**Background**

We sell automation components under our own name and have them made under contract. Our customers build small assembly machines. They need a pneumatic angular gripper with two fingers that swing clear of the workpiece. It fills the 16 mm bore place in our range.

**Goals**

- Angle between the fingers: from -10 degrees closed to +30 degrees open.
- Each finger closes with 0.45 N m at 0.5 MPa, to hold 70 g workpieces 30 mm from the finger pivots with a factor of twenty. It must also press outward under air, to grip inside bores.
- Closing in 0.12 s or less, 120 cycles a minute. A screwdriver slows the fingers at the gripper itself.
- A signal to a 24 V input, 50 mA at most, when the fingers are open, from the usual switches for 4 mm T-slots.
- Five million cycles without new grease.
- 20,000 a year at a factory cost of 18 euros.

**Constraints**

- Filtered, oil-free air, 0.15 to 0.7 MPa, from the customer's 5/2 valve. One finger alone may meet the work at full pressure.
- Dry indoor use.
- At most 120 g. At most 75 mm long, 52 mm wide and 26 mm thick, fingers in any position, without the lead.
- Existing brackets, all M4. Broad faces: two threads 25 mm apart, 24.5 mm from the rear. One narrow side: two 16 mm apart, 30 mm from the rear. Rear: two on a diagonal of 26 by 15.5 mm, round a centring recess 17 H9, 1.5 mm deep.
- Two M5 air ports on the other narrow side. Two M3 threads through each finger, 7.5 mm apart.
- A blank field of 25 by 7 mm for our marking, safe from rubbing.
- The maker is a pneumatics firm with turning, milling, grinding, sawing, pressing and assembly. It buys castings, forgings, extrusions, stampings, moulded metal, plastic and rubber, springs, heat treatment and coatings.

**Design reasoning**

**Getting 0.45 N m from a 16 mm piston**

The bore is given, so the force is too. At 0.5 MPa the full piston pushes with 0.5 × 201 = 100 N. Closing is the weaker direction if the rod leaves at the finger end, because the rod takes area. With a 6 mm rod 173 mm² is left, so 86 N, or 43 N for each finger. An 8 mm rod would leave 151 mm² and nearly all of the friction margin would be gone.

Each finger is a bell crank: a blade forward for the customer's jaw, an arm inward to the rod. If I allow 15% for friction, the arm must be at least 450 / (0.85 × 43.2) = 12.3 mm. I set the pivots 12.5 mm either side of the bore axis, which gives 0.54 N m before friction. An arm of 15 mm would give more, but it widens the gripper by 5 mm and lengthens the stroke.

I split the asked angle evenly: 5 degrees inward and 15 outward for each finger. That takes 12.5 × (tan 15° + tan 5°) = 4.44 mm of travel. I make the stroke 4.5 mm, which opens each finger to 15.2 degrees.

The hard load case is one finger meeting the work alone at 0.7 MPa. It then takes the whole 141 N, which is 141 × 12.5 / 20.3 = 87 N at the outer jaw thread with the fingers parallel, and 7% more wide open.

**Two arms on one pin**

A wedge between the finger tails would only push one way, and the fingers must press both ways. Short links would do, but they need two more pins. I give each arm an open fork that straddles a roller on a cross pin in the rod's head. The distance from pivot to pin grows from 12.5 to 13.0 mm over the swing, and the fork lets the roller travel along it. A bare pin would rub there at every stroke, and friction comes straight out of the closing moment.

Both arms reach the bore axis, so they have to pass each other. Each fork is a leaf 2.1 mm thick, just off the finger's middle plane, and the two lie side by side in a 4.5 mm slot in the head. One finger turned over is therefore the other finger. That is what the 18 euros ask for: one mould and 40,000 equal pieces a year, where milling the pockets and forks would cost machine time on every one.

The fingers are metal injection moulded in stainless 420, then tapped, hardened, and ground at the eye, thrust pads and fork. Moulding wants even walls, so the blade is cored from both sides to 1.2 mm walls and a 1.6 mm web, with round bosses about the threads. The most loaded place is a fork prong: 141 N acting 2 mm out on a section of 2.1 by 2.0 mm, about 200 MPa, where hardened 420 yields at over 1,000 MPa.

The leaves lie off centre, so they twist the rod when the fingers are not parallel. Wide open at 0.7 MPa that is 70 × tan 15.2° × 2.3 = 44 N mm. The slot's cheeks, 0.04 mm from each leaf, take it and keep the rod from turning.

One finger alone, wide open, also pushes the head sideways with 141 × tan 15.2° = 38 N. The rod runs in an oil-soaked sintered bush, 6 × 10 × 6, and the piston on a split acetal ring. The ring has more play than the rod, so at full opening the bush alone may take the tilt, with a load near each end. If these lie 4 mm apart, the front one is 38 × 18.9 / 4 = 180 N on about 18 mm², or 10 MPa. I expect a sintered bush to bear that at 50 mm/s without oil in the air, but its wear has to be tested.

The cross pin is pressed into both cheeks of the head. Pressing could bend the cheeks onto the rollers, so it is done over a forked spacer that fills the slot.

**A body that brings its own grooves**

The body is aluminium. It makes up over half the weight, and in steel it alone would pass 120 g. Die casting would need slides for the undercut switch grooves and risks pores beside a pressurised bore. An extrusion brings a T-groove in each side and a sunk band on each broad face for nothing, and the rest is milled and drilled. It is 46.5 × 34.5 × 23.5 mm. The wall between the bore and each groove is 1.9 mm, and a small spot under the speed valve's hole is 1.1 mm. Even there the hoop stress is only 0.7 × 8 / 1.1 = 5 MPa. Anodising gives the bore its running surface. The label lies in the upper band, 0.2 mm below the face.

The fingers swing in a 9 mm slot across the front, on hardened pins held in both cheeks and locked by set screws. The rod's head sinks into a counterbore in the slot's floor when the fingers close, which saves length.

At the rear a turned cap is held by a bought circlip behind the centring recess. A cone leads from the recess into the bore, so the seals pass no sharp step. Equal moulded polyurethane bumpers end both strokes.

**Air, speed and the signal**

Both ports are in the narrow side away from the bracket, staggered in length and height so that two fittings clear each other. The closing port feeds the rod chamber through a slanted hole. The opening port's air runs back along a drilling, closed at the rear by a pressed ball, and past a needle into the rear chamber.

The needle has a 1:10 point in a 1.2 mm hole. Opened 0.35 mm it leaves 0.065 mm². At about 200 m/s and a flow factor of 0.8, that lets the piston move at 0.065 × 0.8 × 200,000 / 201 = 52 mm/s. A separate throttle in the hose would be simpler, but the brief wants the adjustment on the gripper. There is no check valve beside the needle, so it slows opening as well.

A rubber-bonded ring magnet in the piston works the bought switch. The switch is clamped in the groove on the bracket side, and its lead leaves at the rear. I expect about 4.7 mT at the switch with the fingers open, against the 3 mT it needs.

**Putting it together**

1. Ball, then the preassembled speed valve.
2. Rod seal, bush and front bumper, from the rear.
3. The rod with its rollers, from the finger end.
4. Each finger from its side, then its pin and set screw.
5. The piston from the rear, screwed to the rod while the closed fingers hold it.
6. Cap, circlip, label and switch.

For service, the circlip gives access to the cap, the piston and its seals. The rod seal sits behind the pressed bush and is not meant to be changed.

**Where it stands**

- Angle: -10 to +30.5 degrees at nominal sizes. The closed end has no margin, the open end half a degree, and 0.1 mm at a soft stop is worth 0.9 degrees. The tolerances must be worked out and both ends tested.
- Closing moment: 0.54 N m before friction. Seals and joints may take 14 N at the piston; to be tested. At 0.45 N m each finger presses 15 N at 30 mm, 22 times the weight of 70 g.
- Outward grip: met, 0.63 N m before friction.
- Closing time: 4.5 / 52 = 0.09 s of travel by calculation. The rear chamber must vent first, a delay still to be worked out against the 0.12 s; the needle can open further. To be tested, as are 120 cycles a minute.
- Adjustment by screwdriver: missed with a screwdriver alone; the nut that locks the needle also needs a 4 mm spanner. The buyer must allow that, or a friction lock must replace the nut.
- Open signal: to be tested.
- Five million cycles, and running at 0.15 MPa, where only 26 N closes the fingers: to be tested.
- One finger alone at 0.7 MPa: the bore wall holds by the figures above, and so does the fork under a single load. The fork's fatigue must be worked out; the bush and the whole gripper are to be tested.
- Mass: 95 to 107 g by estimate; to be weighed.
- Size: met. 67 mm long (limit 75), 23.5 mm thick (26), and about 46 mm wide (52) over an open finger and the backed-out needle.
- Brackets, ports, jaw threads: met. M4 threads 25 mm apart at 24.5 mm, 16 mm apart at 30 mm, and on 26 by 15.5 mm round the 17 H9 recess; two M5 ports; two M3 threads 7.5 mm apart.
- Marking: met, 29.5 by 8 mm for the 25 by 7 mm asked.
- Cost: not costed. The single finger mould, the extrusion, the shared bumper and the bought seals serve it.

Some weak spots stay open. The grip goes when the air goes: unless the buyer can let a workpiece drop, a spring must be added, a closing one for outside grips or an opening one for grips inside bores. The finger joints are greased but open, so this is no gripper for dust. At full opening the rod's head stands 2.9 mm out of the body's front, and customers must keep workpieces clear of it; whether they can is a question for the buyer.

design.py (build123d, millimetres) builds the pieces and their assembly, and ends with product, the parts list, where each made piece names the folder of its shop programs. Its other words: bodies: what moves as one, the first standing still; joins: how the copies of a body hold; joints: a tree, each at 0 in the pose drawn; after: joints that move first; holds_by: the pair that keeps a setting, or hand, or load; flexible: thin and springy; stops: copies that meet at the end of a range; loops: pins that close a linkage; cables: drawn only; order: each copy with the way it comes from, and how far; show: about six seconds of the product at work; comes_out: pulls right out; along: threaded on before the wire is fixed; yearly: how many are made in a year; spec: the ratings, loads, sizes and flows of such a product; drives: what moves each axis; tools: tool points with their payload; harnesses: wires and cables with their ends, holds and runs, cut to length; tolerances: datums, sizes and fits that matter, by piece.

FILE: design.py
"""Double-acting pneumatic angular gripper, bore 16, fingers from -10 to +30 degrees, with speed needle and magnetic switch."""
import math

from build123d import *


ON_FLOOR = (Align.CENTER, Align.CENTER, Align.MIN)
HANGING = (Align.CENTER, Align.CENTER, Align.MAX)
SIDES = (-1, 1)
PITCH = {2: 0.4, 2.5: 0.45, 3: 0.5, 4: 0.7, 5: 0.8}
DRILL_POINT = 140
MOUTH = 0.3  # chamfer at the mouth of a hole
EDGE = 0.2  # broken edge
LEAD_IN, LEAD_IN_L = 0.2, 0.35  # 30 degree cone that the speed valve's small O-rings pass
RUN_PLAY = 0.04  # off the shaft of a running fit

# Body profile. Depths are measured from the rear face toward the fingers.
BODY_L, BODY_W, BODY_H = 46.5, 34.5, 23.5
AXIS_Z = BODY_H / 2
CORNER = 0.6
BAND_W, BAND_FLOOR_W, BAND_DEEP = 16.8, 16, 0.3
GROOVE_FLOOR, GROOVE_H = 9.9, 4.2  # T-slot for a 4 mm cylinder switch
LIP_IN, LIP_OUT, LIP_FOOT = 13.5, 14.6, 14.9
NECK_H, GROOVE_MOUTH_H, GROOVE_R = 3.2, 4.7, 0.2
SLOT_FLOOR, SLOT_H, SLOT_EDGE = 36, 9, 0.4

# Mounting threads, ISO metric M4
MOUNT_D, MOUNT_DEEP = 4, 8
FACE_MOUNT_DEPTH, FACE_MOUNT_Y = 24.5, 12.5
SIDE_MOUNT_DEPTH, SIDE_MOUNT_Z = 30, 8
REAR_MOUNT_Y, REAR_MOUNT_Z = 13, 7.75
MOUNT_DRILL_DEEP = 10

# Pivots
PIVOT_DEPTH, PIVOT_Y, PIVOT_D, PIVOT_L = 42, 12.5, 3.5, 22.8
PIVOT_PIN_D, PIVOT_END = PIVOT_D - 0.03, 0.3
SET_SCREW_D, SET_SCREW_L, SET_SCREW_Z, SET_SCREW_KEY = 2.5, 2.5, 8.6, 1.3

# Cylinder
RECESS_D, RECESS_DEEP, RECESS_EDGE = 17, 1.5, 0.7  # centring recess 17 H9
CIRCLIP_GROOVE_D, CIRCLIP_GROOVE_W, CIRCLIP_T = 17.8, 1.1, 1  # DIN 472 17 x 1
CIRCLIP_B, CIRCLIP_LUG, CIRCLIP_HOLE, CIRCLIP_GAP = 2.1, 3.9, 1.7, 4.2
CONE_AT, CONE_L = 3, 1.4  # a 20 degree cone from the full recess leads the seals into the bore, and is the cap's seat
BORE, BORE_FLOOR = 16, 27
BUSH_D, BUSH_L, BUSH_FLOOR = 10, 6, 31.5  # seat 10 H7 for an oil-soaked sintered bush, ISO 2795 6 x 10 x 6
ROD_SEAL_D, ROD_SEAL_L, ROD_SEAL_FLOOR = 9, 2, 33.7
ROD_HOLE_D, HEAD_ROOM_D, HEAD_ROOM_FLOOR = 6.3, 8.9, 34.5  # the rod's head sinks into the slot's floor
CAP_RING, ROD_RING, NEEDLE_RING, GLAND_RING = (13.2, 1.5), (5.5, 1), (1.6, 0.8), (4, 0.8)  # O-rings, bore and cord
LIP_SQUEEZE = 0.15  # each sealing lip stands out by this before fitting

# Air ways: two ports M5 x 0.8 in the far side, for fittings with a stud 4 long and a gasket 8 across
PORT_D, PORT_THREAD, PORT_DEEP, PORT_Z = 5, 6, 7.5, 6.8
OPEN_PORT_DEPTH, CLOSE_PORT_DEPTH = 18, 30
FEED_D, FEED_DEEP = 1.2, 13.8
CLOSE_FEED_D, CLOSE_FEED_DEPTH, CLOSE_FEED_SLANT, CLOSE_FEED_L = 1.5, 28.8, 17, 7.8  # from the port's drill point back into the bore's front corner
PASSAGE_D, PASSAGE_Y, PASSAGE_Z, PLUG_D = 1.45, 12.5, 6.5, 1.588  # a 1/16 inch ball shuts the drilling
PASSAGE_DEEP = 16.6

# Speed needle. Heights are measured outward from the side face.
NEEDLE_DEPTH, NEEDLE_D, NEEDLE_TOP = 7.2, 2, 6.2
DRIVER_SLOT_W, DRIVER_SLOT_DEEP = 0.4, 0.7
GLAND_D, GLAND_PITCH, GLAND_L = 5, 0.5, 7.6
GLAND_HEX, GLAND_HEAD, GLAND_CROWN_D = 7, 2, 6  # the head seats on a closed ring round its O-ring's counterbore
GLAND_THREAD, SEAT_DEEP, GLAND_RING_D = 8.4, 9.2, 5.55  # its room in the body
WAIST_D, WAIST_W, WAIST_AT, CROSS_HOLE_D = 4.1, 1.3, PASSAGE_Y - BODY_W / 2, 1
GLAND_BORE, GLAND_ROOF, GLAND_RELIEF_D, RELIEF_W = 3, -1.1, 4.3, 1
NEEDLE_TRAVEL, NEEDLE_LIFT = 1.2, 0.35  # three turns open 0.21 mm2; as set 0.065 mm2, which gives the piston 50 mm/s
SPOOL_D, SPOOL_LAND, SPOOL_GROOVE_D, SPOOL_GROOVE_W = 2.85, 0.5, 1.75, 1.1
STEM_D, NEEDLE_RELIEF_D = 2, 1.5
POINT_D, POINT_L, POINT_TAPER = 1.05, 3, 1 / 10  # the point stays in the feed hole over the whole travel
NOSE_D, NOSE_L = 0.4, 0.55  # a 30 degree nose leads the point into its seat as the retainer is screwed in
POINT_ROOT_D = POINT_D + POINT_TAPER * POINT_L
POINT_SHOULDER = POINT_L + (STEM_D - POINT_ROOT_D) / 2
SPOOL_TOP = GLAND_ROOF - NEEDLE_TRAVEL + NEEDLE_LIFT
SPOOL_END = SPOOL_TOP - 2 * SPOOL_LAND - SPOOL_GROOVE_W
NEEDLE_TIP = NEEDLE_LIFT - SEAT_DEEP - (FEED_D - POINT_D) / POINT_TAPER
NOSE_END = NEEDLE_TIP - NOSE_L
LOCK_NUT_HEX, LOCK_NUT_H = 4, 1

# Rear cap and bumpers
CAP_DEPTH = RECESS_DEEP + CIRCLIP_T
CAP_FLANGE_D, CAP_FLANGE_L, CAP_D, CAP_L = 16.9, 0.5, 15.9, 4.5
CAP_GROOVE_AT, CAP_GROOVE_W, CAP_GROOVE_D = CAP_FLANGE_L + CONE_L, 1.9, 13.6  # the O-ring lies wholly past the cone
CAP_NOSE_L, CAP_POCKET_D, CAP_POCKET_DEEP = 1.5, 7.5, 3.5
BUMPER_D, BUMPER_BORE, BUMPER_L = 13.5, 9.6, 2
LUG_D, LUG_W = 15.7, 1.2  # four lugs keep a bumper centred in the bore, so that each stroke pushes it home
VENT_W, VENT_DEEP = 1.5, 0.5  # air gets past a piston that lies on the bumper

# Piston, from its rear face
PISTON_D, PISTON_L = 15.6, 11.5
SEAL_GROOVE_AT, SEAL_GROOVE_W, SEAL_GROOVE_D, PISTON_SEAL_W = 1, 2.4, 12, 1.8
MAGNET_GROOVE_AT, MAGNET_GROOVE_W = 4.4, 2.1
MAGNET_D, MAGNET_BORE, MAGNET_L, MAGNET_GAP = 15, 10, 2, 0.3  # a slit rubber ring, sprung into its groove
WEAR_GROOVE_AT, WEAR_GROOVE_W, WEAR_GROOVE_D = 7.5, 3, 14
WEAR_RING_D, WEAR_RING_W, WEAR_RING_GAP = 15.86, 2.8, 1.2
PISTON_GROOVES = [(WEAR_GROOVE_D, WEAR_GROOVE_AT, WEAR_GROOVE_W), (MAGNET_BORE, MAGNET_GROOVE_AT, MAGNET_GROOVE_W), (SEAL_GROOVE_D, SEAL_GROOVE_AT, SEAL_GROOVE_W)]
BOLT_D, BOLT_L, BOLT_HOLE_D, BOLT_POCKET_D, BOLT_POCKET_DEEP = 3, 10, 3.4, 6.5, 3.5
BOLT_HEAD_D, BOLT_KEY = 5.5, 2.5
SOCKET_DEEP, ROD_RING_AT, ROD_RING_W, ROD_RING_D = 5, 8.8, 1.4, 7.5  # the rod's end sits in a socket, its O-ring in a closed groove
SOCKET_FLOOR = PISTON_L - SOCKET_DEEP
PISTON_HOME = CAP_DEPTH + CAP_L + BUMPER_L
STROKE = BORE_FLOOR - BUMPER_L - PISTON_L - PISTON_HOME

# Finger, from its pivot: the blade points to -x, the arm to +y
FINGER_L, FINGER_W, FINGER_H, TIP_R, RIM_R = 24.5, 6, 8.3, 0.4, 0.25
HEEL_X, HEEL_R = 4.4, 3.6
JAW_D, JAW_FIRST, JAW_PITCH = 3, 4.2, 7.5  # ISO metric M3 for the user's jaws
JAW_HOLES = [-FINGER_L + JAW_FIRST + k * JAW_PITCH for k in range(2)]
WALL, WEB, POCKET_R, POCKET_DRAFT, BOSS_R, BOSS_BLEND = 1.2, 1.6, 0.3, 1, 3.1, 0.25
EJECTOR_D, EJECTOR_PROUD = 2.4, 0.1
POCKET_END, SHELF_Z = -3.4, 2.2
ARM_L, ARM_W, CROOK_R = 15.5, 8, 2
ARM_NOTCH = [(HEEL_X, 6.4), (3.1, 7.3), (ARM_W / 2, 10.6)]  # clears the rod's head with the fingers open
FORK_FROM, FORK_GAP, FORK_ROOT, PRONG_R = 8, 4.5, 12, 0.5
CLEVIS_W, FORK_PLAY = 4.5, 0.04  # both forks lie side by side in the rod's slot, and key it by their ground faces
FORK_LOW, FORK_TOP = 0.1, CLEVIS_W / 2 - FORK_PLAY
ARM_POCKET_AT, ARM_POCKET_W, ARM_POCKET_L = (-0.2, 5), 4.8, 3.6
PAD_D, PAD_H = 5.6, SLOT_H - 0.06  # thrust pads between the cheeks

# Rod, from its rear end. With the fingers parallel the drive pin lies between the pivots, and the forks push straight along the rod.
ROD_D, ROD_THREAD, ROD_DRILL_DEEP = 6, 8, 9.5
ROD_TIP_D, ROD_TIP_L, ROD_RELIEF_D = 5.2, 1, 5.7  # 20 degree lead-in for rod seal and O-ring; run-out for the wheel
CLOSED_ANGLE = -5  # of each finger, with the piston at home
DRIVE_HOME = PIVOT_DEPTH + PIVOT_Y * math.tan(math.radians(CLOSED_ANGLE))
DRIVE_PIN_AT = round(DRIVE_HOME - PISTON_HOME - SOCKET_FLOOR, 2)
HEAD_D, HEAD_FROM, CLEVIS_FLOOR, ROD_END = 8.5, DRIVE_PIN_AT - 6, DRIVE_PIN_AT - 4.8, DRIVE_PIN_AT + 4
CLEVIS_MOUTH_D = 5.5  # a countersink in the head's face leads the rollers into the slot
DRIVE_HOLE_D, DRIVE_MOUTH_D, DRIVE_PIN_D, DRIVE_PIN_L = 3, 3.8, 3.01, 8  # a light press in both cheeks of the head
DRIVE_PIN_BAND = [0, 0.004]  # keeps the pin tight in the largest 3 H6 hole
ROLLER_BORE, ROLLER_L = 3.05, 2.2
ROLLER_FLOAT = (CLEVIS_W / 2 - ROLLER_L) / 2
ROLLER_D = FORK_GAP - RUN_PLAY

# Magnetic switch and label. The switch senses at the middle of its case, where the magnet gives 4.7 mT with the fingers open
# and 0.2 mT with them closed; no side lobe passes 0.7 mT. It is on over the last 1.6 of the opening stroke
SWITCH_DEPTH, SWITCH_L, SWITCH_W, SWITCH_H = 9.3, 20.6, 3.4, 4
RIB_W, RIB_H, BOOT_L = 0.6, 2.8, 2.3
CLAMP_AT, CLAMP_D, CLAMP_L = 19.1, 2, 4.7
SWITCH_Y = SWITCH_W / 2 - LIP_IN
LEAD_D, LEAD_L, LEAD_END = 2.4, 47.2, (40, -14.5, 9.5)  # the lead is about 2 m long and goes on to the host
LABEL_DEPTH, LABEL_L, LABEL_W, LABEL_T, LABEL_R = 24.8, 29.5, 8, 0.1, 0.5

FINGER_ANGLE = -4
OPEN_ANGLE = math.degrees(math.atan((DRIVE_HOME + STROKE - PIVOT_DEPTH) / PIVOT_Y))
ADVANCE = PIVOT_DEPTH + PIVOT_Y * math.tan(math.radians(FINGER_ANGLE)) - DRIVE_HOME
PISTON_DEPTH = PISTON_HOME + ADVANCE
ROD_DEPTH = PISTON_DEPTH + SOCKET_FLOOR
DRIVE_DEPTH = ROD_DEPTH + DRIVE_PIN_AT


def turned(points):
    """The solid that an outline of (diameter, z) points sweeps about z."""
    with BuildPart() as solid:
        with BuildSketch(Plane.XZ):
            Polygon(*[(d / 2, z) for d, z in points], align=None)
        revolve(axis=Axis.Z)
    return solid.part


def point_length(d):
    return d / 2 / math.tan(math.radians(DRILL_POINT / 2))


def tapped_hole(d, thread, drilled, pitch=None, flat=False, mouth=MOUTH):
    """The room of a blind tapped hole that runs from z = 0 down."""
    core = d - (pitch or PITCH[d])
    tip = drilled + (0 if flat else point_length(core))
    return turned([(0, 0), (d + 2 * mouth, 0), (d, -mouth), (d, -thread), (core, -thread), (core, -drilled), (0, -tip)])


def body_profile():
    """The extrusion's section: sunk bands on the broad faces, a switch groove in each side."""
    side, top = BODY_W / 2, BODY_H / 2
    with BuildSketch() as profile:
        Polygon((0, 0), (GROOVE_FLOOR, 0), (GROOVE_FLOOR, GROOVE_H / 2), (LIP_IN, GROOVE_H / 2), (LIP_IN, NECK_H / 2),
                (LIP_OUT, NECK_H / 2), (LIP_FOOT, GROOVE_MOUTH_H / 2), (side, GROOVE_MOUTH_H / 2), (side, top - CORNER),
                (side - CORNER, top), (BAND_W / 2, top), (BAND_FLOOR_W / 2, top - BAND_DEEP), (0, top - BAND_DEEP), align=None)
        fillet(profile.vertices().filter_by_position(Axis.Y, NECK_H / 4, GROOVE_MOUTH_H), GROOVE_R)
        mirror(about=Plane.YZ)
        mirror(about=Plane.XZ)
    return profile.sketch


def side_face(side, depth, z):
    """A place on the near (-1) or far (1) side of the body, with its z pointing out."""
    return Location((-depth, side * BODY_W / 2, z), (-side * 90, 0, 0))


def rear_face(y, z):
    return Location((0, y, z), (0, 90, 0))


def close_feed():
    """Where the rod chamber's feed hole starts, on the floor of the closing port, with z along the hole."""
    return Plane((-CLOSE_FEED_DEPTH, BODY_W / 2 - PORT_DEEP, -PORT_Z), z_dir=Vector(0, -1, 0).rotate(Axis.Z, CLOSE_FEED_SLANT))


def make_body():
    """Origin on the bore's axis, in the rear face."""
    groove_end = RECESS_DEEP + CIRCLIP_GROOVE_W
    cylinder = turned([
        (0, 0), (RECESS_D + 2 * RECESS_EDGE, 0), (RECESS_D, RECESS_EDGE), (RECESS_D, RECESS_DEEP),
        (CIRCLIP_GROOVE_D, RECESS_DEEP), (CIRCLIP_GROOVE_D, groove_end), (RECESS_D, groove_end), (RECESS_D, CONE_AT),
        (BORE, CONE_AT + CONE_L), (BORE, BORE_FLOOR),
        (BUSH_D + 2 * MOUTH, BORE_FLOOR), (BUSH_D, BORE_FLOOR + MOUTH), (BUSH_D, BUSH_FLOOR),
        (ROD_SEAL_D + 2 * MOUTH, BUSH_FLOOR), (ROD_SEAL_D, BUSH_FLOOR + MOUTH), (ROD_SEAL_D, ROD_SEAL_FLOOR),
        (ROD_HOLE_D, ROD_SEAL_FLOOR), (ROD_HOLE_D, HEAD_ROOM_FLOOR - MOUTH), (ROD_HOLE_D + 2 * MOUTH, HEAD_ROOM_FLOOR),
        (HEAD_ROOM_D, HEAD_ROOM_FLOOR), (HEAD_ROOM_D, SLOT_FLOOR), (0, SLOT_FLOOR)])
    mount = tapped_hole(MOUNT_D, MOUNT_DEEP, MOUNT_DRILL_DEEP)
    port = tapped_hole(PORT_D, PORT_THREAD, PORT_DEEP, mouth=EDGE)
    needle_room = tapped_hole(GLAND_D, GLAND_THREAD, SEAT_DEEP, GLAND_PITCH, flat=True, mouth=EDGE)
    profile = Plane.YZ * body_profile()
    with BuildPart() as body:
        # Cut length with broken end edges, and the extruded section
        with BuildSketch(Plane.YZ) as outline:
            Rectangle(BODY_W, BODY_H)
            chamfer(outline.vertices(), CORNER)
        extrude(amount=-BODY_L)
        chamfer(body.edges().filter_by(Axis.X, reverse=True), EDGE)
        extrude(profile, amount=BODY_L, dir=(-1, 0, 0), mode=Mode.INTERSECT)
        # Finger slot, chamfered at the sides and at the front
        with BuildSketch(Plane.YZ.offset(-SLOT_FLOOR)):
            Polygon((0, 0), (BODY_W / 2, 0), (BODY_W / 2, SLOT_H / 2 + SLOT_EDGE), (BODY_W / 2 - SLOT_EDGE, SLOT_H / 2), (0, SLOT_H / 2), align=None)
            mirror(about=Plane.YZ)
            mirror(about=Plane.XZ)
        extrude(amount=BODY_L - SLOT_FLOOR, dir=(-1, 0, 0), mode=Mode.SUBTRACT)
        with Locations(*[(-BODY_L, 0, side * SLOT_H / 2) for side in SIDES]):
            Box(MOUTH * math.sqrt(2), BODY_W, MOUTH * math.sqrt(2), rotation=(0, 45, 0), mode=Mode.SUBTRACT)
        add(cylinder, rotation=(0, -90, 0), mode=Mode.SUBTRACT)
        # Pivot holes and through threads, from both broad faces
        for face in (Plane.XY.offset(BODY_H / 2), Plane((0, 0, -BODY_H / 2), x_dir=(1, 0, 0), z_dir=(0, 0, -1))):
            with Locations(face):
                with Locations(*[(-PIVOT_DEPTH, side * PIVOT_Y) for side in SIDES]):
                    CounterSinkHole(PIVOT_D / 2, PIVOT_D / 2 + EDGE, BODY_H / 2, 90)
                with Locations(*[(-FACE_MOUNT_DEPTH, side * FACE_MOUNT_Y) for side in SIDES]):
                    Hole((MOUNT_D - PITCH[MOUNT_D]) / 2, BODY_H / 2)
                    CounterSinkHole(MOUNT_D / 2, MOUNT_D / 2 + MOUTH, MOUNT_DEEP, 90)
        with Locations(*[side_face(side, PIVOT_DEPTH, SET_SCREW_Z) for side in SIDES]):
            CounterSinkHole(SET_SCREW_D / 2, (SET_SCREW_D + EDGE) / 2, BODY_W / 2 - PIVOT_Y, 90)
        with Locations(*[side_face(-1, SIDE_MOUNT_DEPTH, side * SIDE_MOUNT_Z) for side in SIDES],
                       *[rear_face(side * REAR_MOUNT_Y, -side * REAR_MOUNT_Z) for side in SIDES]):
            add(mount, mode=Mode.SUBTRACT)
        # Ports, needle room and the feed holes to the two chambers
        with Locations(side_face(1, OPEN_PORT_DEPTH, PORT_Z), side_face(1, CLOSE_PORT_DEPTH, -PORT_Z)):
            add(port, mode=Mode.SUBTRACT)
        with Locations(side_face(1, NEEDLE_DEPTH, PASSAGE_Z)):
            add(needle_room, mode=Mode.SUBTRACT)
            CounterSinkHole(GLAND_RING_D / 2, GLAND_RING_D / 2 + LEAD_IN, RELIEF_W, 60)
            Hole(FEED_D / 2, FEED_DEEP)
        with Locations(close_feed()):
            Cylinder(CLOSE_FEED_D / 2, CLOSE_FEED_L, align=ON_FLOOR, mode=Mode.SUBTRACT)
        # Plugged drilling from the needle room to the opening port
        with Locations(rear_face(PASSAGE_Y, PASSAGE_Z)):
            CounterSinkHole(PASSAGE_D / 2, PASSAGE_D / 2 + EDGE, PASSAGE_DEEP, 90)
    return body.part


def finger_pockets():
    """The rooms that core out the upper half of a finger, and leave a round boss about each thread."""
    top, deep = Plane.XY.offset(FINGER_H / 2), (FINGER_H - WEB) / 2
    length = FINGER_L - WALL + POCKET_END
    with BuildPart() as rooms:
        with BuildSketch(top):
            with Locations((POCKET_END - length / 2, 0)):
                RectangleRounded(length, FINGER_W - 2 * WALL, POCKET_R)
        extrude(amount=-deep, taper=POCKET_DRAFT)
        with Locations(*[(x, 0, 0) for x in JAW_HOLES]):
            Cylinder(BOSS_R, FINGER_W, rotation=(90, 0, 0), mode=Mode.SUBTRACT)
        with Locations((JAW_FIRST / 2 - FINGER_L, 0, 0)):
            Box(JAW_FIRST, FINGER_W, 2 * SHELF_Z, mode=Mode.SUBTRACT)
        fillet(rooms.edges().filter_by(GeomType.ELLIPSE), BOSS_BLEND)
        with BuildSketch(top):
            with Locations(ARM_POCKET_AT):
                RectangleRounded(ARM_POCKET_W, ARM_POCKET_L, PRONG_R)
        extrude(amount=-deep, taper=POCKET_DRAFT)
    return rooms.part


def finger_blank(stock=0.0):
    """The finger without its threads; stock lies on the eye, the pads and the fork's face and flanks, but not in the fork's root."""
    pockets = finger_pockets()
    half = FINGER_W / 2
    with BuildPart() as blank:
        with BuildSketch() as outline:
            Polygon((-FINGER_L, -half), (HEEL_X, -half), *ARM_NOTCH, (ARM_W / 2, ARM_L), (-ARM_W / 2, ARM_L), (-ARM_W / 2, half), (-FINGER_L, half), align=None)
            with Locations((0, FORK_ROOT)):
                Circle(FORK_GAP / 2, mode=Mode.SUBTRACT)
                Rectangle(FORK_GAP - 2 * stock, ARM_L, align=(Align.CENTER, Align.MIN), mode=Mode.SUBTRACT)
            fillet(outline.vertices().group_by(Axis.Y)[-1], PRONG_R)
            fillet([outline.vertices().sort_by_distance(corner)[0] for corner in ARM_NOTCH], PRONG_R)
            fillet(outline.vertices().group_by(Axis.X)[0], TIP_R)
            fillet(outline.vertices().sort_by_distance((HEEL_X, -half))[0], HEEL_R)
            fillet(outline.vertices().sort_by_distance((-ARM_W / 2, half))[0], CROOK_R)
        extrude(amount=FINGER_H / 2, both=True)
        fillet(blank.edges().filter_by(Axis.Z, reverse=True), RIM_R)
        # The fork is a leaf just above the middle plane, so that two like fingers pass each other; its tips are bevelled to enter the rod
        with BuildSketch(Plane.YZ):
            with Locations((FORK_FROM, 0)):
                Rectangle(ARM_L, PAD_H, align=(Align.MIN, Align.CENTER))
            Polygon((FORK_FROM, FORK_LOW), (ARM_L, FORK_LOW), (ARM_L, FORK_TOP - MOUTH), (ARM_L - MOUTH - stock, FORK_TOP + stock),
                    (FORK_FROM, FORK_TOP + stock), align=None, mode=Mode.SUBTRACT)
        extrude(amount=ARM_W, both=True, mode=Mode.SUBTRACT)
        add(pockets, mode=Mode.SUBTRACT)
        mirror(pockets, about=Plane.XY, mode=Mode.SUBTRACT)
        with Locations(*[(x, 0, 0) for x in JAW_HOLES]):
            Cylinder(EJECTOR_D / 2, BOSS_R + EJECTOR_PROUD, align=HANGING)
        Cylinder(PAD_D / 2, PAD_H + 2 * stock)
        Hole(PIVOT_D / 2 - stock)
    return blank.part


def make_finger():
    """A bell crank: the blade takes the user's jaw, the arm's fork straddles a roller. Turned over, it is the other finger."""
    blank = finger_blank()
    with BuildPart() as finger:
        add(blank)
        with Locations(*[Location((x, side * FINGER_W / 2, 0), (-side * 90, 0, 0)) for x in JAW_HOLES for side in SIDES]):
            CounterSinkHole(JAW_D / 2, JAW_D / 2 + EDGE, FINGER_W / 2, 90)
    return finger.part


def pin(d, length, end):
    with BuildPart() as piece:
        Cylinder(d / 2, length)
        chamfer(piece.edges().filter_by(GeomType.CIRCLE), end)
    return piece.part


def ring(d, bore, length, edge):
    with BuildPart() as piece:
        Cylinder(d / 2, length, align=ON_FLOOR)
        Hole(bore / 2)
        chamfer(piece.edges().filter_by(GeomType.CIRCLE), edge)
    return piece.part


def slit_ring(d, bore, length, gap):
    with BuildPart() as band:
        with BuildSketch():
            Circle(d / 2)
            Circle(bore / 2, mode=Mode.SUBTRACT)
            Rectangle(d, gap, align=(Align.MAX, Align.CENTER), mode=Mode.SUBTRACT)
        extrude(amount=length)
    return band.part


def make_pivot_pin():
    return pin(PIVOT_PIN_D, PIVOT_L, PIVOT_END)


def make_drive_pin():
    return pin(DRIVE_PIN_D, DRIVE_PIN_L, MOUTH)


def make_roller():
    return ring(ROLLER_D, ROLLER_BORE, ROLLER_L, EDGE / 2)


def make_guide_bush():
    return ring(BUSH_D, ROD_D, BUSH_L, MOUTH)


def groove(root, at, width):
    """The room of a square groove round a piston, cap or stem."""
    return turned([(root, at), (2 * BORE, at), (2 * BORE, at + width), (root, at + width)])


def make_piston_rod():
    """Tapped for the piston at the rear. Its slotted head carries the drive pin at both ends, and shuts the rollers in."""
    thread = tapped_hole(BOLT_D, ROD_THREAD, ROD_DRILL_DEEP, mouth=EDGE)
    shank = turned([(0, 0), (ROD_TIP_D, 0), (ROD_D - RUN_PLAY, ROD_TIP_L), (ROD_D - RUN_PLAY, HEAD_FROM), (0, HEAD_FROM)])
    relief = groove(ROD_RELIEF_D, HEAD_FROM - RELIEF_W, RELIEF_W)
    with BuildPart() as rod:
        with Locations((0, 0, HEAD_FROM)):
            Cylinder(HEAD_D / 2, ROD_END - HEAD_FROM, rotation=(0, 0, 90), align=ON_FLOOR)
        chamfer(rod.edges().filter_by(GeomType.CIRCLE), MOUTH)
        add(shank)
        add(relief, mode=Mode.SUBTRACT)
        add(thread, rotation=(180, 0, 0), mode=Mode.SUBTRACT)
        with Locations((0, 0, ROD_END)):
            Cone(0, CLEVIS_MOUTH_D / 2, CLEVIS_MOUTH_D / 2, rotation=(0, 0, 90), align=HANGING, mode=Mode.SUBTRACT)
        with Locations((0, 0, CLEVIS_FLOOR)):
            Box(CLEVIS_W, 2 * HEAD_D, ROD_END, align=ON_FLOOR, mode=Mode.SUBTRACT)
        with Locations(Location((HEAD_D / 2, 0, DRIVE_PIN_AT), (0, 90, 0))):
            CounterSinkHole(DRIVE_HOLE_D / 2, DRIVE_MOUTH_D / 2, counter_sink_angle=90)
    return rod.part


def make_piston():
    """One piece: seal, magnet, wear ring and the rod's O-ring each sit in a groove of their own."""
    grooves = [groove(*sizes) for sizes in PISTON_GROOVES]
    with BuildPart() as piston:
        Cylinder(PISTON_D / 2, PISTON_L, align=ON_FLOOR)
        chamfer(piston.edges().filter_by(GeomType.CIRCLE), MOUTH)
        add(grooves, mode=Mode.SUBTRACT)
        Hole(BOLT_HOLE_D / 2)
        Hole(BOLT_POCKET_D / 2, BOLT_POCKET_DEEP)
        with Locations((0, 0, PISTON_L)):
            CounterSinkHole(ROD_D / 2, ROD_D / 2 + MOUTH, SOCKET_DEEP, 90)
        with Locations((0, 0, ROD_RING_AT)):
            Cylinder(ROD_RING_D / 2, ROD_RING_W, align=ON_FLOOR, mode=Mode.SUBTRACT)
    return piston.part


def make_rear_cap():
    seal_groove = groove(CAP_GROOVE_D, CAP_GROOVE_AT, CAP_GROOVE_W)
    plug = turned([(0, 0), (CAP_FLANGE_D, 0), (CAP_FLANGE_D, CAP_FLANGE_L), (CAP_D, CAP_GROOVE_AT), (CAP_D, CAP_L), (0, CAP_L)])
    with BuildPart() as cap:
        add(plug)
        chamfer(cap.edges().filter_by(GeomType.CIRCLE).sort_by(Axis.Z)[-1], EDGE)
        Cylinder(BUSH_D / 2, CAP_L + CAP_NOSE_L, align=ON_FLOOR)
        chamfer(cap.edges().sort_by(Axis.Z)[-1], MOUTH)
        add(seal_groove, mode=Mode.SUBTRACT)
        with Locations((0, 0, CAP_L + CAP_NOSE_L)):
            Hole(CAP_POCKET_D / 2, CAP_POCKET_DEEP)
    return cap.part


def make_wear_ring():
    return slit_ring(WEAR_RING_D, WEAR_GROOVE_D, WEAR_RING_W, WEAR_RING_GAP)


def make_bumper():
    with BuildPart() as bumper:
        Cylinder(BUMPER_D / 2, BUMPER_L, align=ON_FLOOR)
        with BuildSketch():
            Rectangle(LUG_D, LUG_W)
            Rectangle(LUG_W, LUG_D)
        extrude(amount=BUMPER_L - VENT_DEEP)
        Hole(BUMPER_BORE / 2)
        with BuildSketch(Plane.XY.offset(BUMPER_L)):
            with PolarLocations(BUMPER_D / 2, 4, start_angle=45):
                Rectangle(BUMPER_D / 2, VENT_W)
        extrude(amount=-VENT_DEEP, mode=Mode.SUBTRACT)
    return bumper.part


def make_needle():
    """Its slender point throttles the rear chamber's feed hole; its spool carries the O-ring."""
    grooves = [groove(SPOOL_GROOVE_D, SPOOL_END + SPOOL_LAND, SPOOL_GROOVE_W), groove(NEEDLE_RELIEF_D, SPOOL_TOP, RELIEF_W)]
    stem = turned([(0, NOSE_END), (NOSE_D, NOSE_END), (POINT_D, NEEDLE_TIP), (POINT_ROOT_D, NEEDLE_TIP + POINT_L), (STEM_D, NEEDLE_TIP + POINT_SHOULDER),
                   (STEM_D, SPOOL_END), (SPOOL_D, SPOOL_END), (SPOOL_D, SPOOL_TOP),
                   (NEEDLE_D, SPOOL_TOP), (NEEDLE_D, NEEDLE_TOP - EDGE), (NEEDLE_D - 2 * EDGE, NEEDLE_TOP), (0, NEEDLE_TOP)])
    with BuildPart() as needle:
        add(stem)
        add(grooves, mode=Mode.SUBTRACT)
        with Locations((0, 0, NEEDLE_TOP)):
            Box(DRIVER_SLOT_W, 2 * NEEDLE_D, DRIVER_SLOT_DEEP, align=HANGING, mode=Mode.SUBTRACT)
    return needle.part


def make_needle_retainer():
    """Air runs round its waist and in by the cross hole. Its roof keeps the needle from being screwed or blown out."""
    grooves = [groove(GLAND_RELIEF_D, -RELIEF_W, RELIEF_W), groove(WAIST_D, WAIST_AT - WAIST_W / 2, WAIST_W)]
    with BuildPart() as gland:
        with BuildSketch():
            RegularPolygon(GLAND_HEX / 2, 6, major_radius=False)
        extrude(amount=GLAND_HEAD)
        Cone(GLAND_CROWN_D / 2 + GLAND_HEAD, GLAND_CROWN_D / 2, GLAND_HEAD, align=ON_FLOOR, mode=Mode.INTERSECT)
        Cylinder(GLAND_D / 2, GLAND_L, align=HANGING)
        chamfer(gland.edges().sort_by(Axis.Z)[0], MOUTH)
        add(grooves, mode=Mode.SUBTRACT)
        with Locations(Location((0, 0, WAIST_AT), (90, 0, 0))):
            Hole(CROSS_HOLE_D / 2)
        Hole(NEEDLE_D / 2)
        with Locations(Location((0, 0, -GLAND_L), (180, 0, 0))):
            CounterSinkHole(GLAND_BORE / 2, GLAND_BORE / 2 + LEAD_IN, GLAND_L + GLAND_ROOF, 60)
    return gland.part


def make_label():
    with BuildPart() as label:
        with BuildSketch():
            RectangleRounded(LABEL_L, LABEL_W, LABEL_R)
        extrude(amount=LABEL_T)
    return label.part


def o_ring(bore, cord):
    with BuildPart() as seal:
        Torus((bore + cord) / 2, cord / 2)
    return seal.part


def make_cap_o_ring():
    return o_ring(*CAP_RING)


def make_rod_o_ring():
    return o_ring(*ROD_RING)


def make_needle_o_ring():
    return o_ring(*NEEDLE_RING)


def make_retainer_o_ring():
    return o_ring(*GLAND_RING)


def make_piston_seal():
    """Flat oval section, which seals both ways; drawn free, about its middle plane."""
    with BuildPart() as seal:
        with BuildSketch(Plane.XZ):
            with Locations(((BORE + SEAL_GROOVE_D) / 4, 0)):
                SlotOverall((BORE - SEAL_GROOVE_D) / 2 + 2 * LIP_SQUEEZE, PISTON_SEAL_W)
        revolve(axis=Axis.Z)
    return seal.part


def make_rod_seal():
    """U-cup, drawn free: heel at z = 0, lips toward -z."""
    middle, lip, over = (ROD_D + ROD_SEAL_D) / 2, (ROD_SEAL_D - ROD_D) / 4, 2 * LIP_SQUEEZE
    return turned([(ROD_D + over, 0), (ROD_D - over, MOUTH - ROD_SEAL_L), (ROD_D, -ROD_SEAL_L), (ROD_D + lip, -ROD_SEAL_L), (middle, -ROD_SEAL_L / 2),
                   (ROD_SEAL_D - lip, -ROD_SEAL_L), (ROD_SEAL_D, -ROD_SEAL_L), (ROD_SEAL_D + over, MOUTH - ROD_SEAL_L), (ROD_SEAL_D - over, 0)])


def make_magnet():
    return slit_ring(MAGNET_D, MAGNET_BORE, MAGNET_L, MAGNET_GAP)


def make_circlip():
    """Drawn sprung into its groove, with the gap at -y."""
    outer = CIRCLIP_GROOVE_D / 2
    reach, across = outer - CIRCLIP_LUG + CIRCLIP_HOLE, CIRCLIP_GAP / 2 + CIRCLIP_HOLE
    turn = math.asin(across / reach)
    with BuildPart() as clip:
        with BuildSketch() as flat:
            Circle(outer + CIRCLIP_B)
            with Locations((0, -0.2 * CIRCLIP_B)):
                Circle(outer - 0.8 * CIRCLIP_B, mode=Mode.SUBTRACT)
            with Locations(Rotation(0, 0, math.degrees(turn))):
                with Locations((-CIRCLIP_GAP / 4, -outer)):
                    Rectangle(2 * CIRCLIP_HOLE + CIRCLIP_GAP / 2, 2 * CIRCLIP_LUG)
            mirror(about=Plane.YZ)
            Circle(outer, mode=Mode.INTERSECT)
            Rectangle(CIRCLIP_GAP, 2 * outer, align=(Align.CENTER, Align.MAX), mode=Mode.SUBTRACT)
            fillet(flat.vertices(), 0.2 * CIRCLIP_B)
            with Locations(*[(side * across, -reach * math.cos(turn)) for side in SIDES]):
                Circle(CIRCLIP_HOLE / 2, mode=Mode.SUBTRACT)
        extrude(amount=CIRCLIP_T)
    return clip.part


def make_piston_screw():
    with BuildPart() as screw:
        Cylinder(BOLT_HEAD_D / 2, BOLT_D, align=ON_FLOOR)
        Cylinder(BOLT_D / 2, BOLT_L, align=HANGING)
        rims = screw.edges().filter_by(GeomType.CIRCLE).sort_by(Axis.Z)
        chamfer([rims[0], rims[-1]], MOUTH)
        with BuildSketch(Plane.XY.offset(BOLT_D)):
            RegularPolygon(BOLT_KEY / 2, 6, major_radius=False)
        extrude(amount=-0.55 * BOLT_D, mode=Mode.SUBTRACT)
    return screw.part


def make_set_screw():
    with BuildPart() as screw:
        Cylinder(SET_SCREW_D / 2, SET_SCREW_L, align=HANGING)
        chamfer(screw.edges().filter_by(GeomType.CIRCLE), MOUTH)
        with BuildSketch():
            RegularPolygon(SET_SCREW_KEY / 2, 6, major_radius=False)
        extrude(amount=-SET_SCREW_L / 2, mode=Mode.SUBTRACT)
    return screw.part


def make_lock_nut():
    with BuildPart() as nut:
        Cylinder(LOCK_NUT_HEX / math.sqrt(3), LOCK_NUT_H, align=ON_FLOOR)
        chamfer(nut.edges().filter_by(GeomType.CIRCLE), EDGE)
        with BuildSketch():
            RegularPolygon(LOCK_NUT_HEX / 2, 6, major_radius=False)
        extrude(amount=LOCK_NUT_H, mode=Mode.INTERSECT)
        Hole(NEEDLE_D / 2)
    return nut.part


def make_ball_plug():
    with BuildPart() as ball:
        Sphere(PLUG_D / 2)
    return ball.part


def switch_section():
    """T-section about the lead: shoulders behind the groove's lips, a rib between them."""
    with BuildSketch(Plane.YZ) as section:
        RectangleRounded(SWITCH_W, SWITCH_H, GROOVE_R)
        with Locations((-SWITCH_W / 2, 0)):
            RectangleRounded(2 * RIB_W, RIB_H, GROOVE_R)
    return section.sketch


def make_switch():
    section = switch_section()
    with BuildPart() as case:
        extrude(section, amount=-SWITCH_L)
        with Locations(Location((-CLAMP_AT, 0, 0), (90, 0, 0))):
            Hole(CLAMP_D / 2)
    return case.part


def make_switch_boot():
    section = switch_section()
    with BuildPart() as boot:
        extrude(section, amount=BOOT_L)
        with BuildSketch() as plan:
            Rectangle(BOOT_L, SWITCH_W + 2 * RIB_W, align=(Align.MIN, Align.CENTER))
            chamfer(plan.vertices().group_by(Axis.X)[-1], RIB_W - EDGE / 2)
        extrude(amount=SWITCH_H, both=True, mode=Mode.INTERSECT)
    return boot.part


def make_switch_screw():
    with BuildPart() as screw:
        Cylinder(CLAMP_D / 2, CLAMP_L, align=ON_FLOOR)
        chamfer(screw.edges().filter_by(GeomType.CIRCLE), EDGE)
        with Locations((0, 0, CLAMP_L)):
            Box(2 * CLAMP_D, DRIVER_SLOT_W, DRIVER_SLOT_DEEP, align=HANGING, mode=Mode.SUBTRACT)
    return screw.part


def on_bore(depth):
    """A place on the bore's axis, with z toward the fingers."""
    return Location((-depth, 0, AXIS_Z), (0, -90, 0))


def on_needle(height):
    return Location((-NEEDLE_DEPTH, BODY_W / 2 + height, AXIS_Z + PASSAGE_Z), (-90, 0, 0))

if __name__ == "__main__":
    finger, pivot_pin, set_screw, roller, bumper = make_finger(), make_pivot_pin(), make_set_screw(), make_roller(), make_bumper()
    set_screw_y = PIVOT_Y + PIVOT_PIN_D / 2 + SET_SCREW_L
    assembly = Compound(children=[
        Location((0, 0, AXIS_Z)) * make_body(),  # Body-1
        Location((-PIVOT_DEPTH, -PIVOT_Y, AXIS_Z), (0, 0, FINGER_ANGLE)) * finger,  # Finger-1
        Location((-PIVOT_DEPTH, PIVOT_Y, AXIS_Z), (180, 0, FINGER_ANGLE)) * finger,  # Finger-2
        *[Location((-PIVOT_DEPTH, side * PIVOT_Y, AXIS_Z)) * pivot_pin for side in SIDES],  # Pivot pin
        *[Location((-PIVOT_DEPTH, side * set_screw_y, AXIS_Z + SET_SCREW_Z), (-side * 90, 0, 0)) * set_screw for side in SIDES],  # Set screw
        on_bore(ROD_SEAL_FLOOR) * make_rod_seal(),  # Rod seal-1
        on_bore(BUSH_FLOOR - BUSH_L) * make_guide_bush(),  # Guide bush-1
        on_bore(BORE_FLOOR) * Rotation(180, 0, 0) * bumper,  # Bumper-1
        on_bore(CAP_DEPTH + CAP_L) * bumper,  # Bumper-2
        on_bore(ROD_DEPTH) * make_piston_rod(),  # Piston rod-1
        Location((-DRIVE_DEPTH, 0, AXIS_Z)) * make_drive_pin(),  # Drive pin-1
        Location((-DRIVE_DEPTH, 0, AXIS_Z + ROLLER_FLOAT)) * roller,  # Roller-1
        Location((-DRIVE_DEPTH, 0, AXIS_Z - ROLLER_FLOAT - ROLLER_L)) * roller,  # Roller-2
        on_bore(PISTON_DEPTH) * make_piston(),  # Piston-1
        on_bore(PISTON_DEPTH + SEAL_GROOVE_AT + SEAL_GROOVE_W / 2) * make_piston_seal(),  # Piston seal-1
        on_bore(PISTON_DEPTH + WEAR_GROOVE_AT + (WEAR_GROOVE_W - WEAR_RING_W) / 2) * make_wear_ring(),  # Wear ring-1
        on_bore(PISTON_DEPTH + MAGNET_GROOVE_AT + (MAGNET_GROOVE_W - MAGNET_L) / 2) * make_magnet(),  # Magnet-1
        on_bore(PISTON_DEPTH + ROD_RING_AT + ROD_RING_W / 2) * make_rod_o_ring(),  # Rod O-ring-1
        on_bore(PISTON_DEPTH + BOLT_POCKET_DEEP) * Rotation(180, 0, 0) * make_piston_screw(),  # Piston screw-1
        on_bore(CAP_DEPTH) * make_rear_cap(),  # Rear cap-1
        on_bore(CAP_DEPTH + CAP_GROOVE_AT + CAP_GROOVE_W / 2) * make_cap_o_ring(),  # Cap O-ring-1
        on_bore(RECESS_DEEP) * Rotation(0, 0, 45) * make_circlip(),  # Circlip-1
        Location((-PLUG_D / 2, PASSAGE_Y, AXIS_Z + PASSAGE_Z)) * make_ball_plug(),  # Ball plug-1
        on_needle(0) * make_needle_retainer(),  # Needle retainer-1
        on_needle(-RELIEF_W / 2) * make_retainer_o_ring(),  # Retainer O-ring-1
        on_needle(0) * make_needle(),  # Needle-1
        on_needle((SPOOL_TOP + SPOOL_END) / 2) * make_needle_o_ring(),  # Needle O-ring-1
        on_needle(GLAND_HEAD) * make_lock_nut(),  # Lock nut-1
        Location((-SWITCH_DEPTH, SWITCH_Y, AXIS_Z)) * make_switch(),  # Switch-1
        Location((-SWITCH_DEPTH, SWITCH_Y, AXIS_Z)) * make_switch_boot(),  # Switch boot-1
        Location((-SWITCH_DEPTH - CLAMP_AT, -GROOVE_FLOOR, AXIS_Z), (90, 0, 0)) * make_switch_screw(),  # Switch screw-1
        Location((-LABEL_DEPTH, 0, BODY_H - BAND_DEEP)) * make_label(),  # Label-1
    ])

PRESSURE, MOST_PRESSURE = 0.5, 0.7  # MPa
OPENING_AREA, CLOSING_AREA = math.pi / 4 * BORE ** 2, math.pi / 4 * (BORE ** 2 - ROD_D ** 2)
GRIP_MOMENT = 450  # N mm at each finger, closing at 0.5 MPa
JAW_FORCE = round(MOST_PRESSURE * OPENING_AREA * PIVOT_Y / -JAW_HOLES[0])  # N, when one finger alone meets the work and takes the whole piston
FINGER_RANGE = [CLOSED_ANGLE - FINGER_ANGLE, OPEN_ANGLE - FINGER_ANGLE]
NEEDLE_SHUT, NEEDLE_OPEN = -360 * NEEDLE_LIFT / PITCH[NEEDLE_D], 360 * (NEEDLE_TRAVEL - NEEDLE_LIFT) / PITCH[NEEDLE_D]
DRIVE_AT = [-DRIVE_DEPTH, 0, AXIS_Z]
NEEDLE_AT = [-NEEDLE_DEPTH, BODY_W / 2, AXIS_Z + PASSAGE_Z]
SWITCH_UNIT = "magnetic cylinder sensor for a 4 mm T-slot, two-wire, 24 V DC 50 mA, on at 3 mT and off at 2 mT, with clamp screw and lead"
REAR, FRONT, NEAR, FAR, ABOVE, BELOW = [1, 0, 0], [-1, 0, 0], [0, -1, 0], [0, 1, 0], [0, 0, 1], [0, 0, -1]


def along_arm(side):
    """From the drive pin toward the pivot on that side."""
    return list(Vector(DRIVE_DEPTH - PIVOT_DEPTH, side * PIVOT_Y, 0).normalized())


def jaw_point(side):
    """The middle of the outer jaw thread on that side."""
    x, y, _ = Vector(JAW_HOLES[0], 0, 0).rotate(Axis.Z, -side * FINGER_ANGLE)
    return [x - PIVOT_DEPTH, y + side * PIVOT_Y, AXIS_Z]


def port_mouth(depth, z):
    return [-depth, (BODY_W - PORT_THREAD) / 2, AXIS_Z + z]


product = {
    "name": "Pneumatic angular gripper, bore 16",
    "yearly": 20000,
    "pieces": {
        "Body": {"folder": "body", "material": "aluminium 6063-T6", "finish": "anodised aluminium",
                 "threads": [{"male": False, "d": GLAND_D, "pitch": GLAND_PITCH, "from": [-NEEDLE_DEPTH, BODY_W / 2 - RELIEF_W, PASSAGE_Z], "to": [-NEEDLE_DEPTH, BODY_W / 2 - GLAND_THREAD, PASSAGE_Z]}]},
        "Finger": {"folder": "finger", "material": "stainless steel 420", "finish": "#b5a9a1 stainless steel"},
        "Pivot pin": {"folder": "pivot_pin", "material": "bearing steel 100Cr6", "finish": "blackened steel"},
        "Drive pin": {"folder": "drive_pin", "material": "bearing steel 100Cr6", "finish": "ground steel"},
        "Roller": {"folder": "roller", "material": "bearing steel 100Cr6", "finish": "ground steel"},
        "Piston rod": {"folder": "piston_rod", "material": "stainless steel 420", "finish": "stainless steel"},
        "Piston": {"folder": "piston", "material": "aluminium 6061-T6", "finish": "anodised aluminium"},
        "Wear ring": {"folder": "wear_ring", "material": "acetal (POM)", "finish": "white plastic", "flexible": True},
        "Bumper": {"folder": "bumper", "material": "TPU", "finish": "#d9a441 rubber"},
        "Rear cap": {"folder": "rear_cap", "material": "aluminium 6061-T6", "finish": "anodised aluminium"},
        "Needle": {"folder": "needle", "material": "brass C360", "finish": "nickel",
                   "threads": [{"male": True, "d": NEEDLE_D, "pitch": PITCH[NEEDLE_D], "from": [0, 0, NEEDLE_TOP], "to": [0, 0, SPOOL_TOP + RELIEF_W]}]},
        "Needle retainer": {"folder": "needle_retainer", "material": "brass C360", "finish": "nickel",
                            "threads": [{"male": True, "d": GLAND_D, "pitch": GLAND_PITCH, "from": [0, 0, -GLAND_L], "to": [0, 0, -RELIEF_W]},
                                        {"male": False, "d": NEEDLE_D, "pitch": PITCH[NEEDLE_D], "from": [0, 0, GLAND_ROOF], "to": [0, 0, GLAND_HEAD]}]},
        "Label": {"folder": "label", "material": "PET", "finish": "#e9e9ec plastic"},
        "Set screw": {"bought": "ISO4026 M2.5x2.5", "finish": "stainless steel"},
        "Piston screw": {"bought": "ISO4762 M3x10", "finish": "stainless steel"},
        "Lock nut": {"bought": "ISO4035 M2", "finish": "stainless steel"},
        "Ball plug": {"bought": f"BALL {PLUG_D}"},
        "Circlip": {"bought": "bore circlip DIN 472 17 x 1, groove 17.8 x 1.1", "material": "spring steel", "finish": "nickel", "grams": 0.7, "flexible": True},
        "Guide bush": {"bought": "sintered bronze bush 6 x 10 x 6", "material": "sintered bronze SINT-A50, oil-soaked", "finish": "bronze", "grams": 1.99},
        "Magnet": {"bought": "rubber ring magnet for air cylinders 15 x 10 x 2, ferrite in NBR, Br 0.24 T, magnetised along, slit",
                   "material": "rubber NBR", "finish": "#3b302b rubber", "grams": 0.7},
        "Piston seal": {"bought": "pneumatic piston seal 16 x 12 x 1.8, double-acting, NBR", "material": "rubber NBR", "finish": "black rubber", "grams": 0.2},
        "Rod seal": {"bought": "pneumatic rod seal 6 x 9 x 2, NBR u-cup", "material": "rubber NBR", "finish": "black rubber", "grams": 0.1},
        "Cap O-ring": {"bought": "ORING {}x{}".format(*CAP_RING), "material": "rubber NBR"},
        "Rod O-ring": {"bought": "ORING {}x{}".format(*ROD_RING), "material": "rubber NBR"},
        "Needle O-ring": {"bought": "ORING {}x{}".format(*NEEDLE_RING), "material": "rubber NBR"},
        "Retainer O-ring": {"bought": "ORING {}x{}".format(*GLAND_RING), "material": "rubber NBR"},
        "Switch": {"bought": SWITCH_UNIT, "material": "PBT-GF30", "finish": "#d8cfc2 plastic", "grams": 0.6,
                   "threads": [{"male": False, "d": CLAMP_D, "pitch": PITCH[CLAMP_D], "from": [-CLAMP_AT, -SWITCH_W / 2 - RIB_W, 0], "to": [-CLAMP_AT, SWITCH_W / 2, 0]}]},
        "Switch boot": {"bought": SWITCH_UNIT, "material": "PVC", "finish": "#2a7fa8 plastic", "grams": 0.05},
        "Switch screw": {"bought": SWITCH_UNIT, "material": "stainless steel 304", "finish": "stainless steel", "grams": 0.1,
                         "threads": [{"male": True, "d": CLAMP_D, "pitch": PITCH[CLAMP_D], "from": [0, 0, CLAMP_L], "to": [0, 0, 0]}]},
    },
    "bodies": {
        "body": ["Body-1"],
        "piston": ["Piston-1", "Piston seal-1", "Wear ring-1", "Magnet-1", "Rod O-ring-1", "Piston screw-1",
                   "Piston rod-1", "Drive pin-1", "Roller-1", "Roller-2"],  # the rollers also turn freely on their pin
        "near finger": ["Finger-1"],
        "far finger": ["Finger-2"],
        "needle": ["Needle-1", "Needle O-ring-1"],
        "lock nut": ["Lock nut-1"],
    },
    "joins": [
        ["Guide bush-1", "Body-1", "press"],
        ["Ball plug-1", "Body-1", "press"],
        ["Drive pin-1", "Piston rod-1", "press"],
        ["Bumper-1", "Guide bush-1", "press"],
        ["Bumper-2", "Rear cap-1", "press"],
        ["Label-1", "Body-1", "glue"],
        ["Piston screw-1", "Piston rod-1", "glue"],  # thread locker, as on the set screws
        ["Set screw-1", "Body-1", "glue"],
        ["Set screw-2", "Body-1", "glue"],
        ["Switch boot-1", "Switch-1", "glue"],  # the boot comes moulded onto the bought switch
    ],
    "tolerances": {"Drive pin": {"datums": [[DRIVE_PIN_D / 2, 0, 0]],
                                 "features": [{"at": [DRIVE_PIN_D / 2, 0, 0], "size": DRIVE_PIN_BAND}]}},
    "joints": [
        {"name": "piston", "type": "slide", "on": "body", "moves": "piston", "at": [-ROD_DEPTH, 0, AXIS_Z], "axis": FRONT, "range": [-ADVANCE, STROKE - ADVANCE]},
        {"name": "near finger", "type": "hinge", "on": "body", "moves": "near finger", "at": [-PIVOT_DEPTH, -PIVOT_Y, AXIS_Z], "axis": ABOVE, "range": FINGER_RANGE},
        {"name": "far finger", "type": "hinge", "on": "body", "moves": "far finger", "at": [-PIVOT_DEPTH, PIVOT_Y, AXIS_Z], "axis": BELOW, "range": FINGER_RANGE},
        {"name": "needle", "type": "screw", "on": "body", "moves": "needle", "at": NEEDLE_AT, "axis": FAR, "pitch": PITCH[NEEDLE_D],
         "range": [NEEDLE_SHUT, NEEDLE_OPEN], "after": {"lock nut": -NEEDLE_SHUT}, "holds_by": ["Lock nut-1", "Needle retainer-1"]},
        {"name": "lock nut", "type": "screw", "on": "needle", "moves": "lock nut", "at": NEEDLE_AT, "axis": FAR, "pitch": PITCH[NEEDLE_D],
         "range": [0, 360 * (NEEDLE_TOP - GLAND_HEAD) / PITCH[NEEDLE_D]], "comes_out": True},
    ],
    "stops": [
        {"joint": "piston", "at": -ADVANCE, "between": ["Piston-1", "Bumper-2"]},
        {"joint": "piston", "at": STROKE - ADVANCE, "between": ["Piston-1", "Bumper-1"]},
        {"joint": "needle", "at": NEEDLE_SHUT, "between": ["Needle-1", "Body-1"]},
        {"joint": "needle", "at": NEEDLE_OPEN, "between": ["Needle-1", "Needle retainer-1"]},
    ],
    "loops": [
        {"between": ["near finger", "piston"], "type": "slot", "at": DRIVE_AT, "axis": ABOVE, "along": along_arm(-1)},
        {"between": ["far finger", "piston"], "type": "slot", "at": DRIVE_AT, "axis": ABOVE, "along": along_arm(1)},
    ],
    # Pressure times the closing area, before the seals' friction.
    "drives": [{"joint": "piston", "by": ["Body-1", "Piston-1"], "rated": round(PRESSURE * CLOSING_AREA), "peak": int(MOST_PRESSURE * CLOSING_AREA), "speed": 50, "brake": False}],
    # The two fingers share a workpiece of 70 g.
    "tools": [{"on": "Finger-1", "at": jaw_point(-1), "payload_kg": 0.035}, {"on": "Finger-2", "at": jaw_point(1), "payload_kg": 0.035}],
    # Air, 0.15 to 0.7 MPa, comes from the host's 5/2 valve to the two M5 ports. The stop circuit is the host's; without air the grip is lost.
    # The one rail is 24 V DC, 50 mA at most, from the host's input card: brown is the input, blue 0 V. It reaches the switch by its own lead.
    "harnesses": [{
        "name": "Switch lead",
        "ends": {"switch": {"on": "Switch boot-1", "by": "lead", "at": [BOOT_L - SWITCH_DEPTH, SWITCH_Y, AXIS_Z], "out": REAR},
                 "host": {"by": "open", "at": LEAD_END, "out": [-1, 0.06, 0.05]}},
        "runs": [["switch", LEAD_L, "host"]],
        "cables": [{"kind": "2x0.14 light grey PVC cable", "d": LEAD_D, "from": "switch", "to": "host",
                    "cores": [["INPUT", "1", "1", "brown", 0.05], ["0V", "2", "2", "blue", 0.05]]}],
    }],
    # Bore, seals, rod, rollers, forks and pivots go in with lithium grease; the air needs no oil.
    "order": [
        {"put": ["Body-1"]},
        {"put": ["Ball plug-1"], "from": REAR, "travel": 5},
        {"group": "speed valve", "steps": [
            {"put": ["Needle-1"]},
            {"put": ["Needle O-ring-1"], "from": NEAR, "travel": 10},
            {"put": ["Needle retainer-1"], "from": FAR, "travel": 16},
            {"put": ["Retainer O-ring-1"], "from": NEAR, "travel": 12},
            {"put": ["Lock nut-1"], "from": FAR, "travel": 8}]},
        {"put": ["@speed valve"], "from": FAR, "travel": 12},  # the retainer takes 1 N m, the lock nut 0.15 N m once the needle is set
        {"put": ["Rod seal-1"], "from": REAR, "travel": 40},
        {"put": ["Guide bush-1"], "from": REAR, "travel": 40},  # on a stepped mandrel, which keeps its bore at size
        {"put": ["Bumper-1"], "from": REAR, "travel": 35},
        {"group": "rod", "steps": [
            {"put": ["Piston rod-1"]},
            {"put": ["Roller-2"], "from": FRONT, "travel": 10},
            {"put": ["Roller-1"], "from": FRONT, "travel": 10},
            # Pressed over a forked spacer, 0.01 thinner than the slot, which holds the rollers in line and keeps the cheeks from closing on them.
            # With the spacer drawn out, the slot is at most 0.03 under size and both rollers spin.
            {"put": ["Drive pin-1"], "from": ABOVE, "travel": 10}]},
        {"put": ["@rod"], "from": FRONT, "travel": 35},
        {"put": ["Finger-1"], "from": along_arm(-1), "travel": 25},
        {"put": ["Pivot pin-1"], "from": ABOVE, "travel": 26},
        {"put": ["Set screw-1"], "from": NEAR, "travel": 6},
        {"put": ["Finger-2"], "from": along_arm(1), "travel": 25},
        {"put": ["Pivot pin-2"], "from": ABOVE, "travel": 26},
        {"put": ["Set screw-2"], "from": FAR, "travel": 6},
        {"group": "piston", "steps": [
            {"put": ["Piston-1"]},
            {"put": ["Rod O-ring-1"], "from": FRONT, "travel": 5},
            {"put": ["Magnet-1"], "from": BELOW, "travel": 18},  # opened at its slit
            {"put": ["Wear ring-1"], "from": FRONT, "travel": 12},
            {"put": ["Piston seal-1"], "from": REAR, "travel": 8}]},
        # With the fingers held shut, the forks keep the rod from sliding, and from turning under the screw's 0.6 N m.
        {"put": ["@piston"], "from": REAR, "travel": 30},
        {"put": ["Piston screw-1"], "from": REAR, "travel": 30},
        {"group": "cap", "steps": [
            {"put": ["Rear cap-1"]},
            {"put": ["Cap O-ring-1"], "from": FRONT, "travel": 8},
            {"put": ["Bumper-2"], "from": FRONT, "travel": 5}]},
        {"put": ["@cap"], "from": REAR, "travel": 12},
        {"put": ["Circlip-1"], "from": REAR, "travel": 6},
        {"put": ["Label-1"], "from": ABOVE, "travel": 5},
        {"put": ["Switch-1", "Switch boot-1", "Switch screw-1"], "from": REAR, "travel": 35},
    ],
    "show": [
        {"move": {"piston": STROKE - ADVANCE}, "seconds": 1.2},
        {"move": {"piston": STROKE / 4 - ADVANCE}, "seconds": 1},
        {"move": {"piston": STROKE / 4 - ADVANCE}, "seconds": 0.8},
        {"move": {"piston": STROKE - ADVANCE}, "seconds": 1},
        {"move": {"piston": -ADVANCE}, "seconds": 1.4},
        {"move": {"piston": 0}, "seconds": 0.6},
    ],
    "spec": {
        "grams": 95,
        "volts": 24,
        "mates": [["Body-1", "M5"], ["Body-1", "M4"], ["Finger-1", "M3"], ["Finger-2", "M3"]],
        # Each finger has half of the piston's force.
        "work": [{"drive": "piston", "by": "fluid", "out": out, "travel": 20, "newtons": GRIP_MOMENT, "rated": round(PRESSURE * CLOSING_AREA / 2)}
                 for out in ("near finger", "far finger")],
        "loads": [{"in": "Body-1", "bar": 10 * MOST_PRESSURE},
                  {"on": "Finger-1", "newtons": JAW_FORCE, "way": NEAR, "at": jaw_point(-1)},
                  {"on": "Finger-2", "newtons": JAW_FORCE, "way": FAR, "at": jaw_point(1)}],
        "flows": [{"of": "air", "bar": 10 * MOST_PRESSURE, "in": port_mouth(OPEN_PORT_DEPTH, PORT_Z), "out": [-CAP_DEPTH - CAP_L, 0, AXIS_Z],
                   "open": {"needle": NEEDLE_OPEN}, "shut": {"needle": NEEDLE_SHUT, "lock nut": -NEEDLE_SHUT}},
                  {"of": "air", "bar": 10 * MOST_PRESSURE, "in": port_mouth(CLOSE_PORT_DEPTH, -PORT_Z), "out": [-PISTON_DEPTH - PISTON_L - STROKE / 2, BUSH_D / 2, AXIS_Z]}],
    },
}
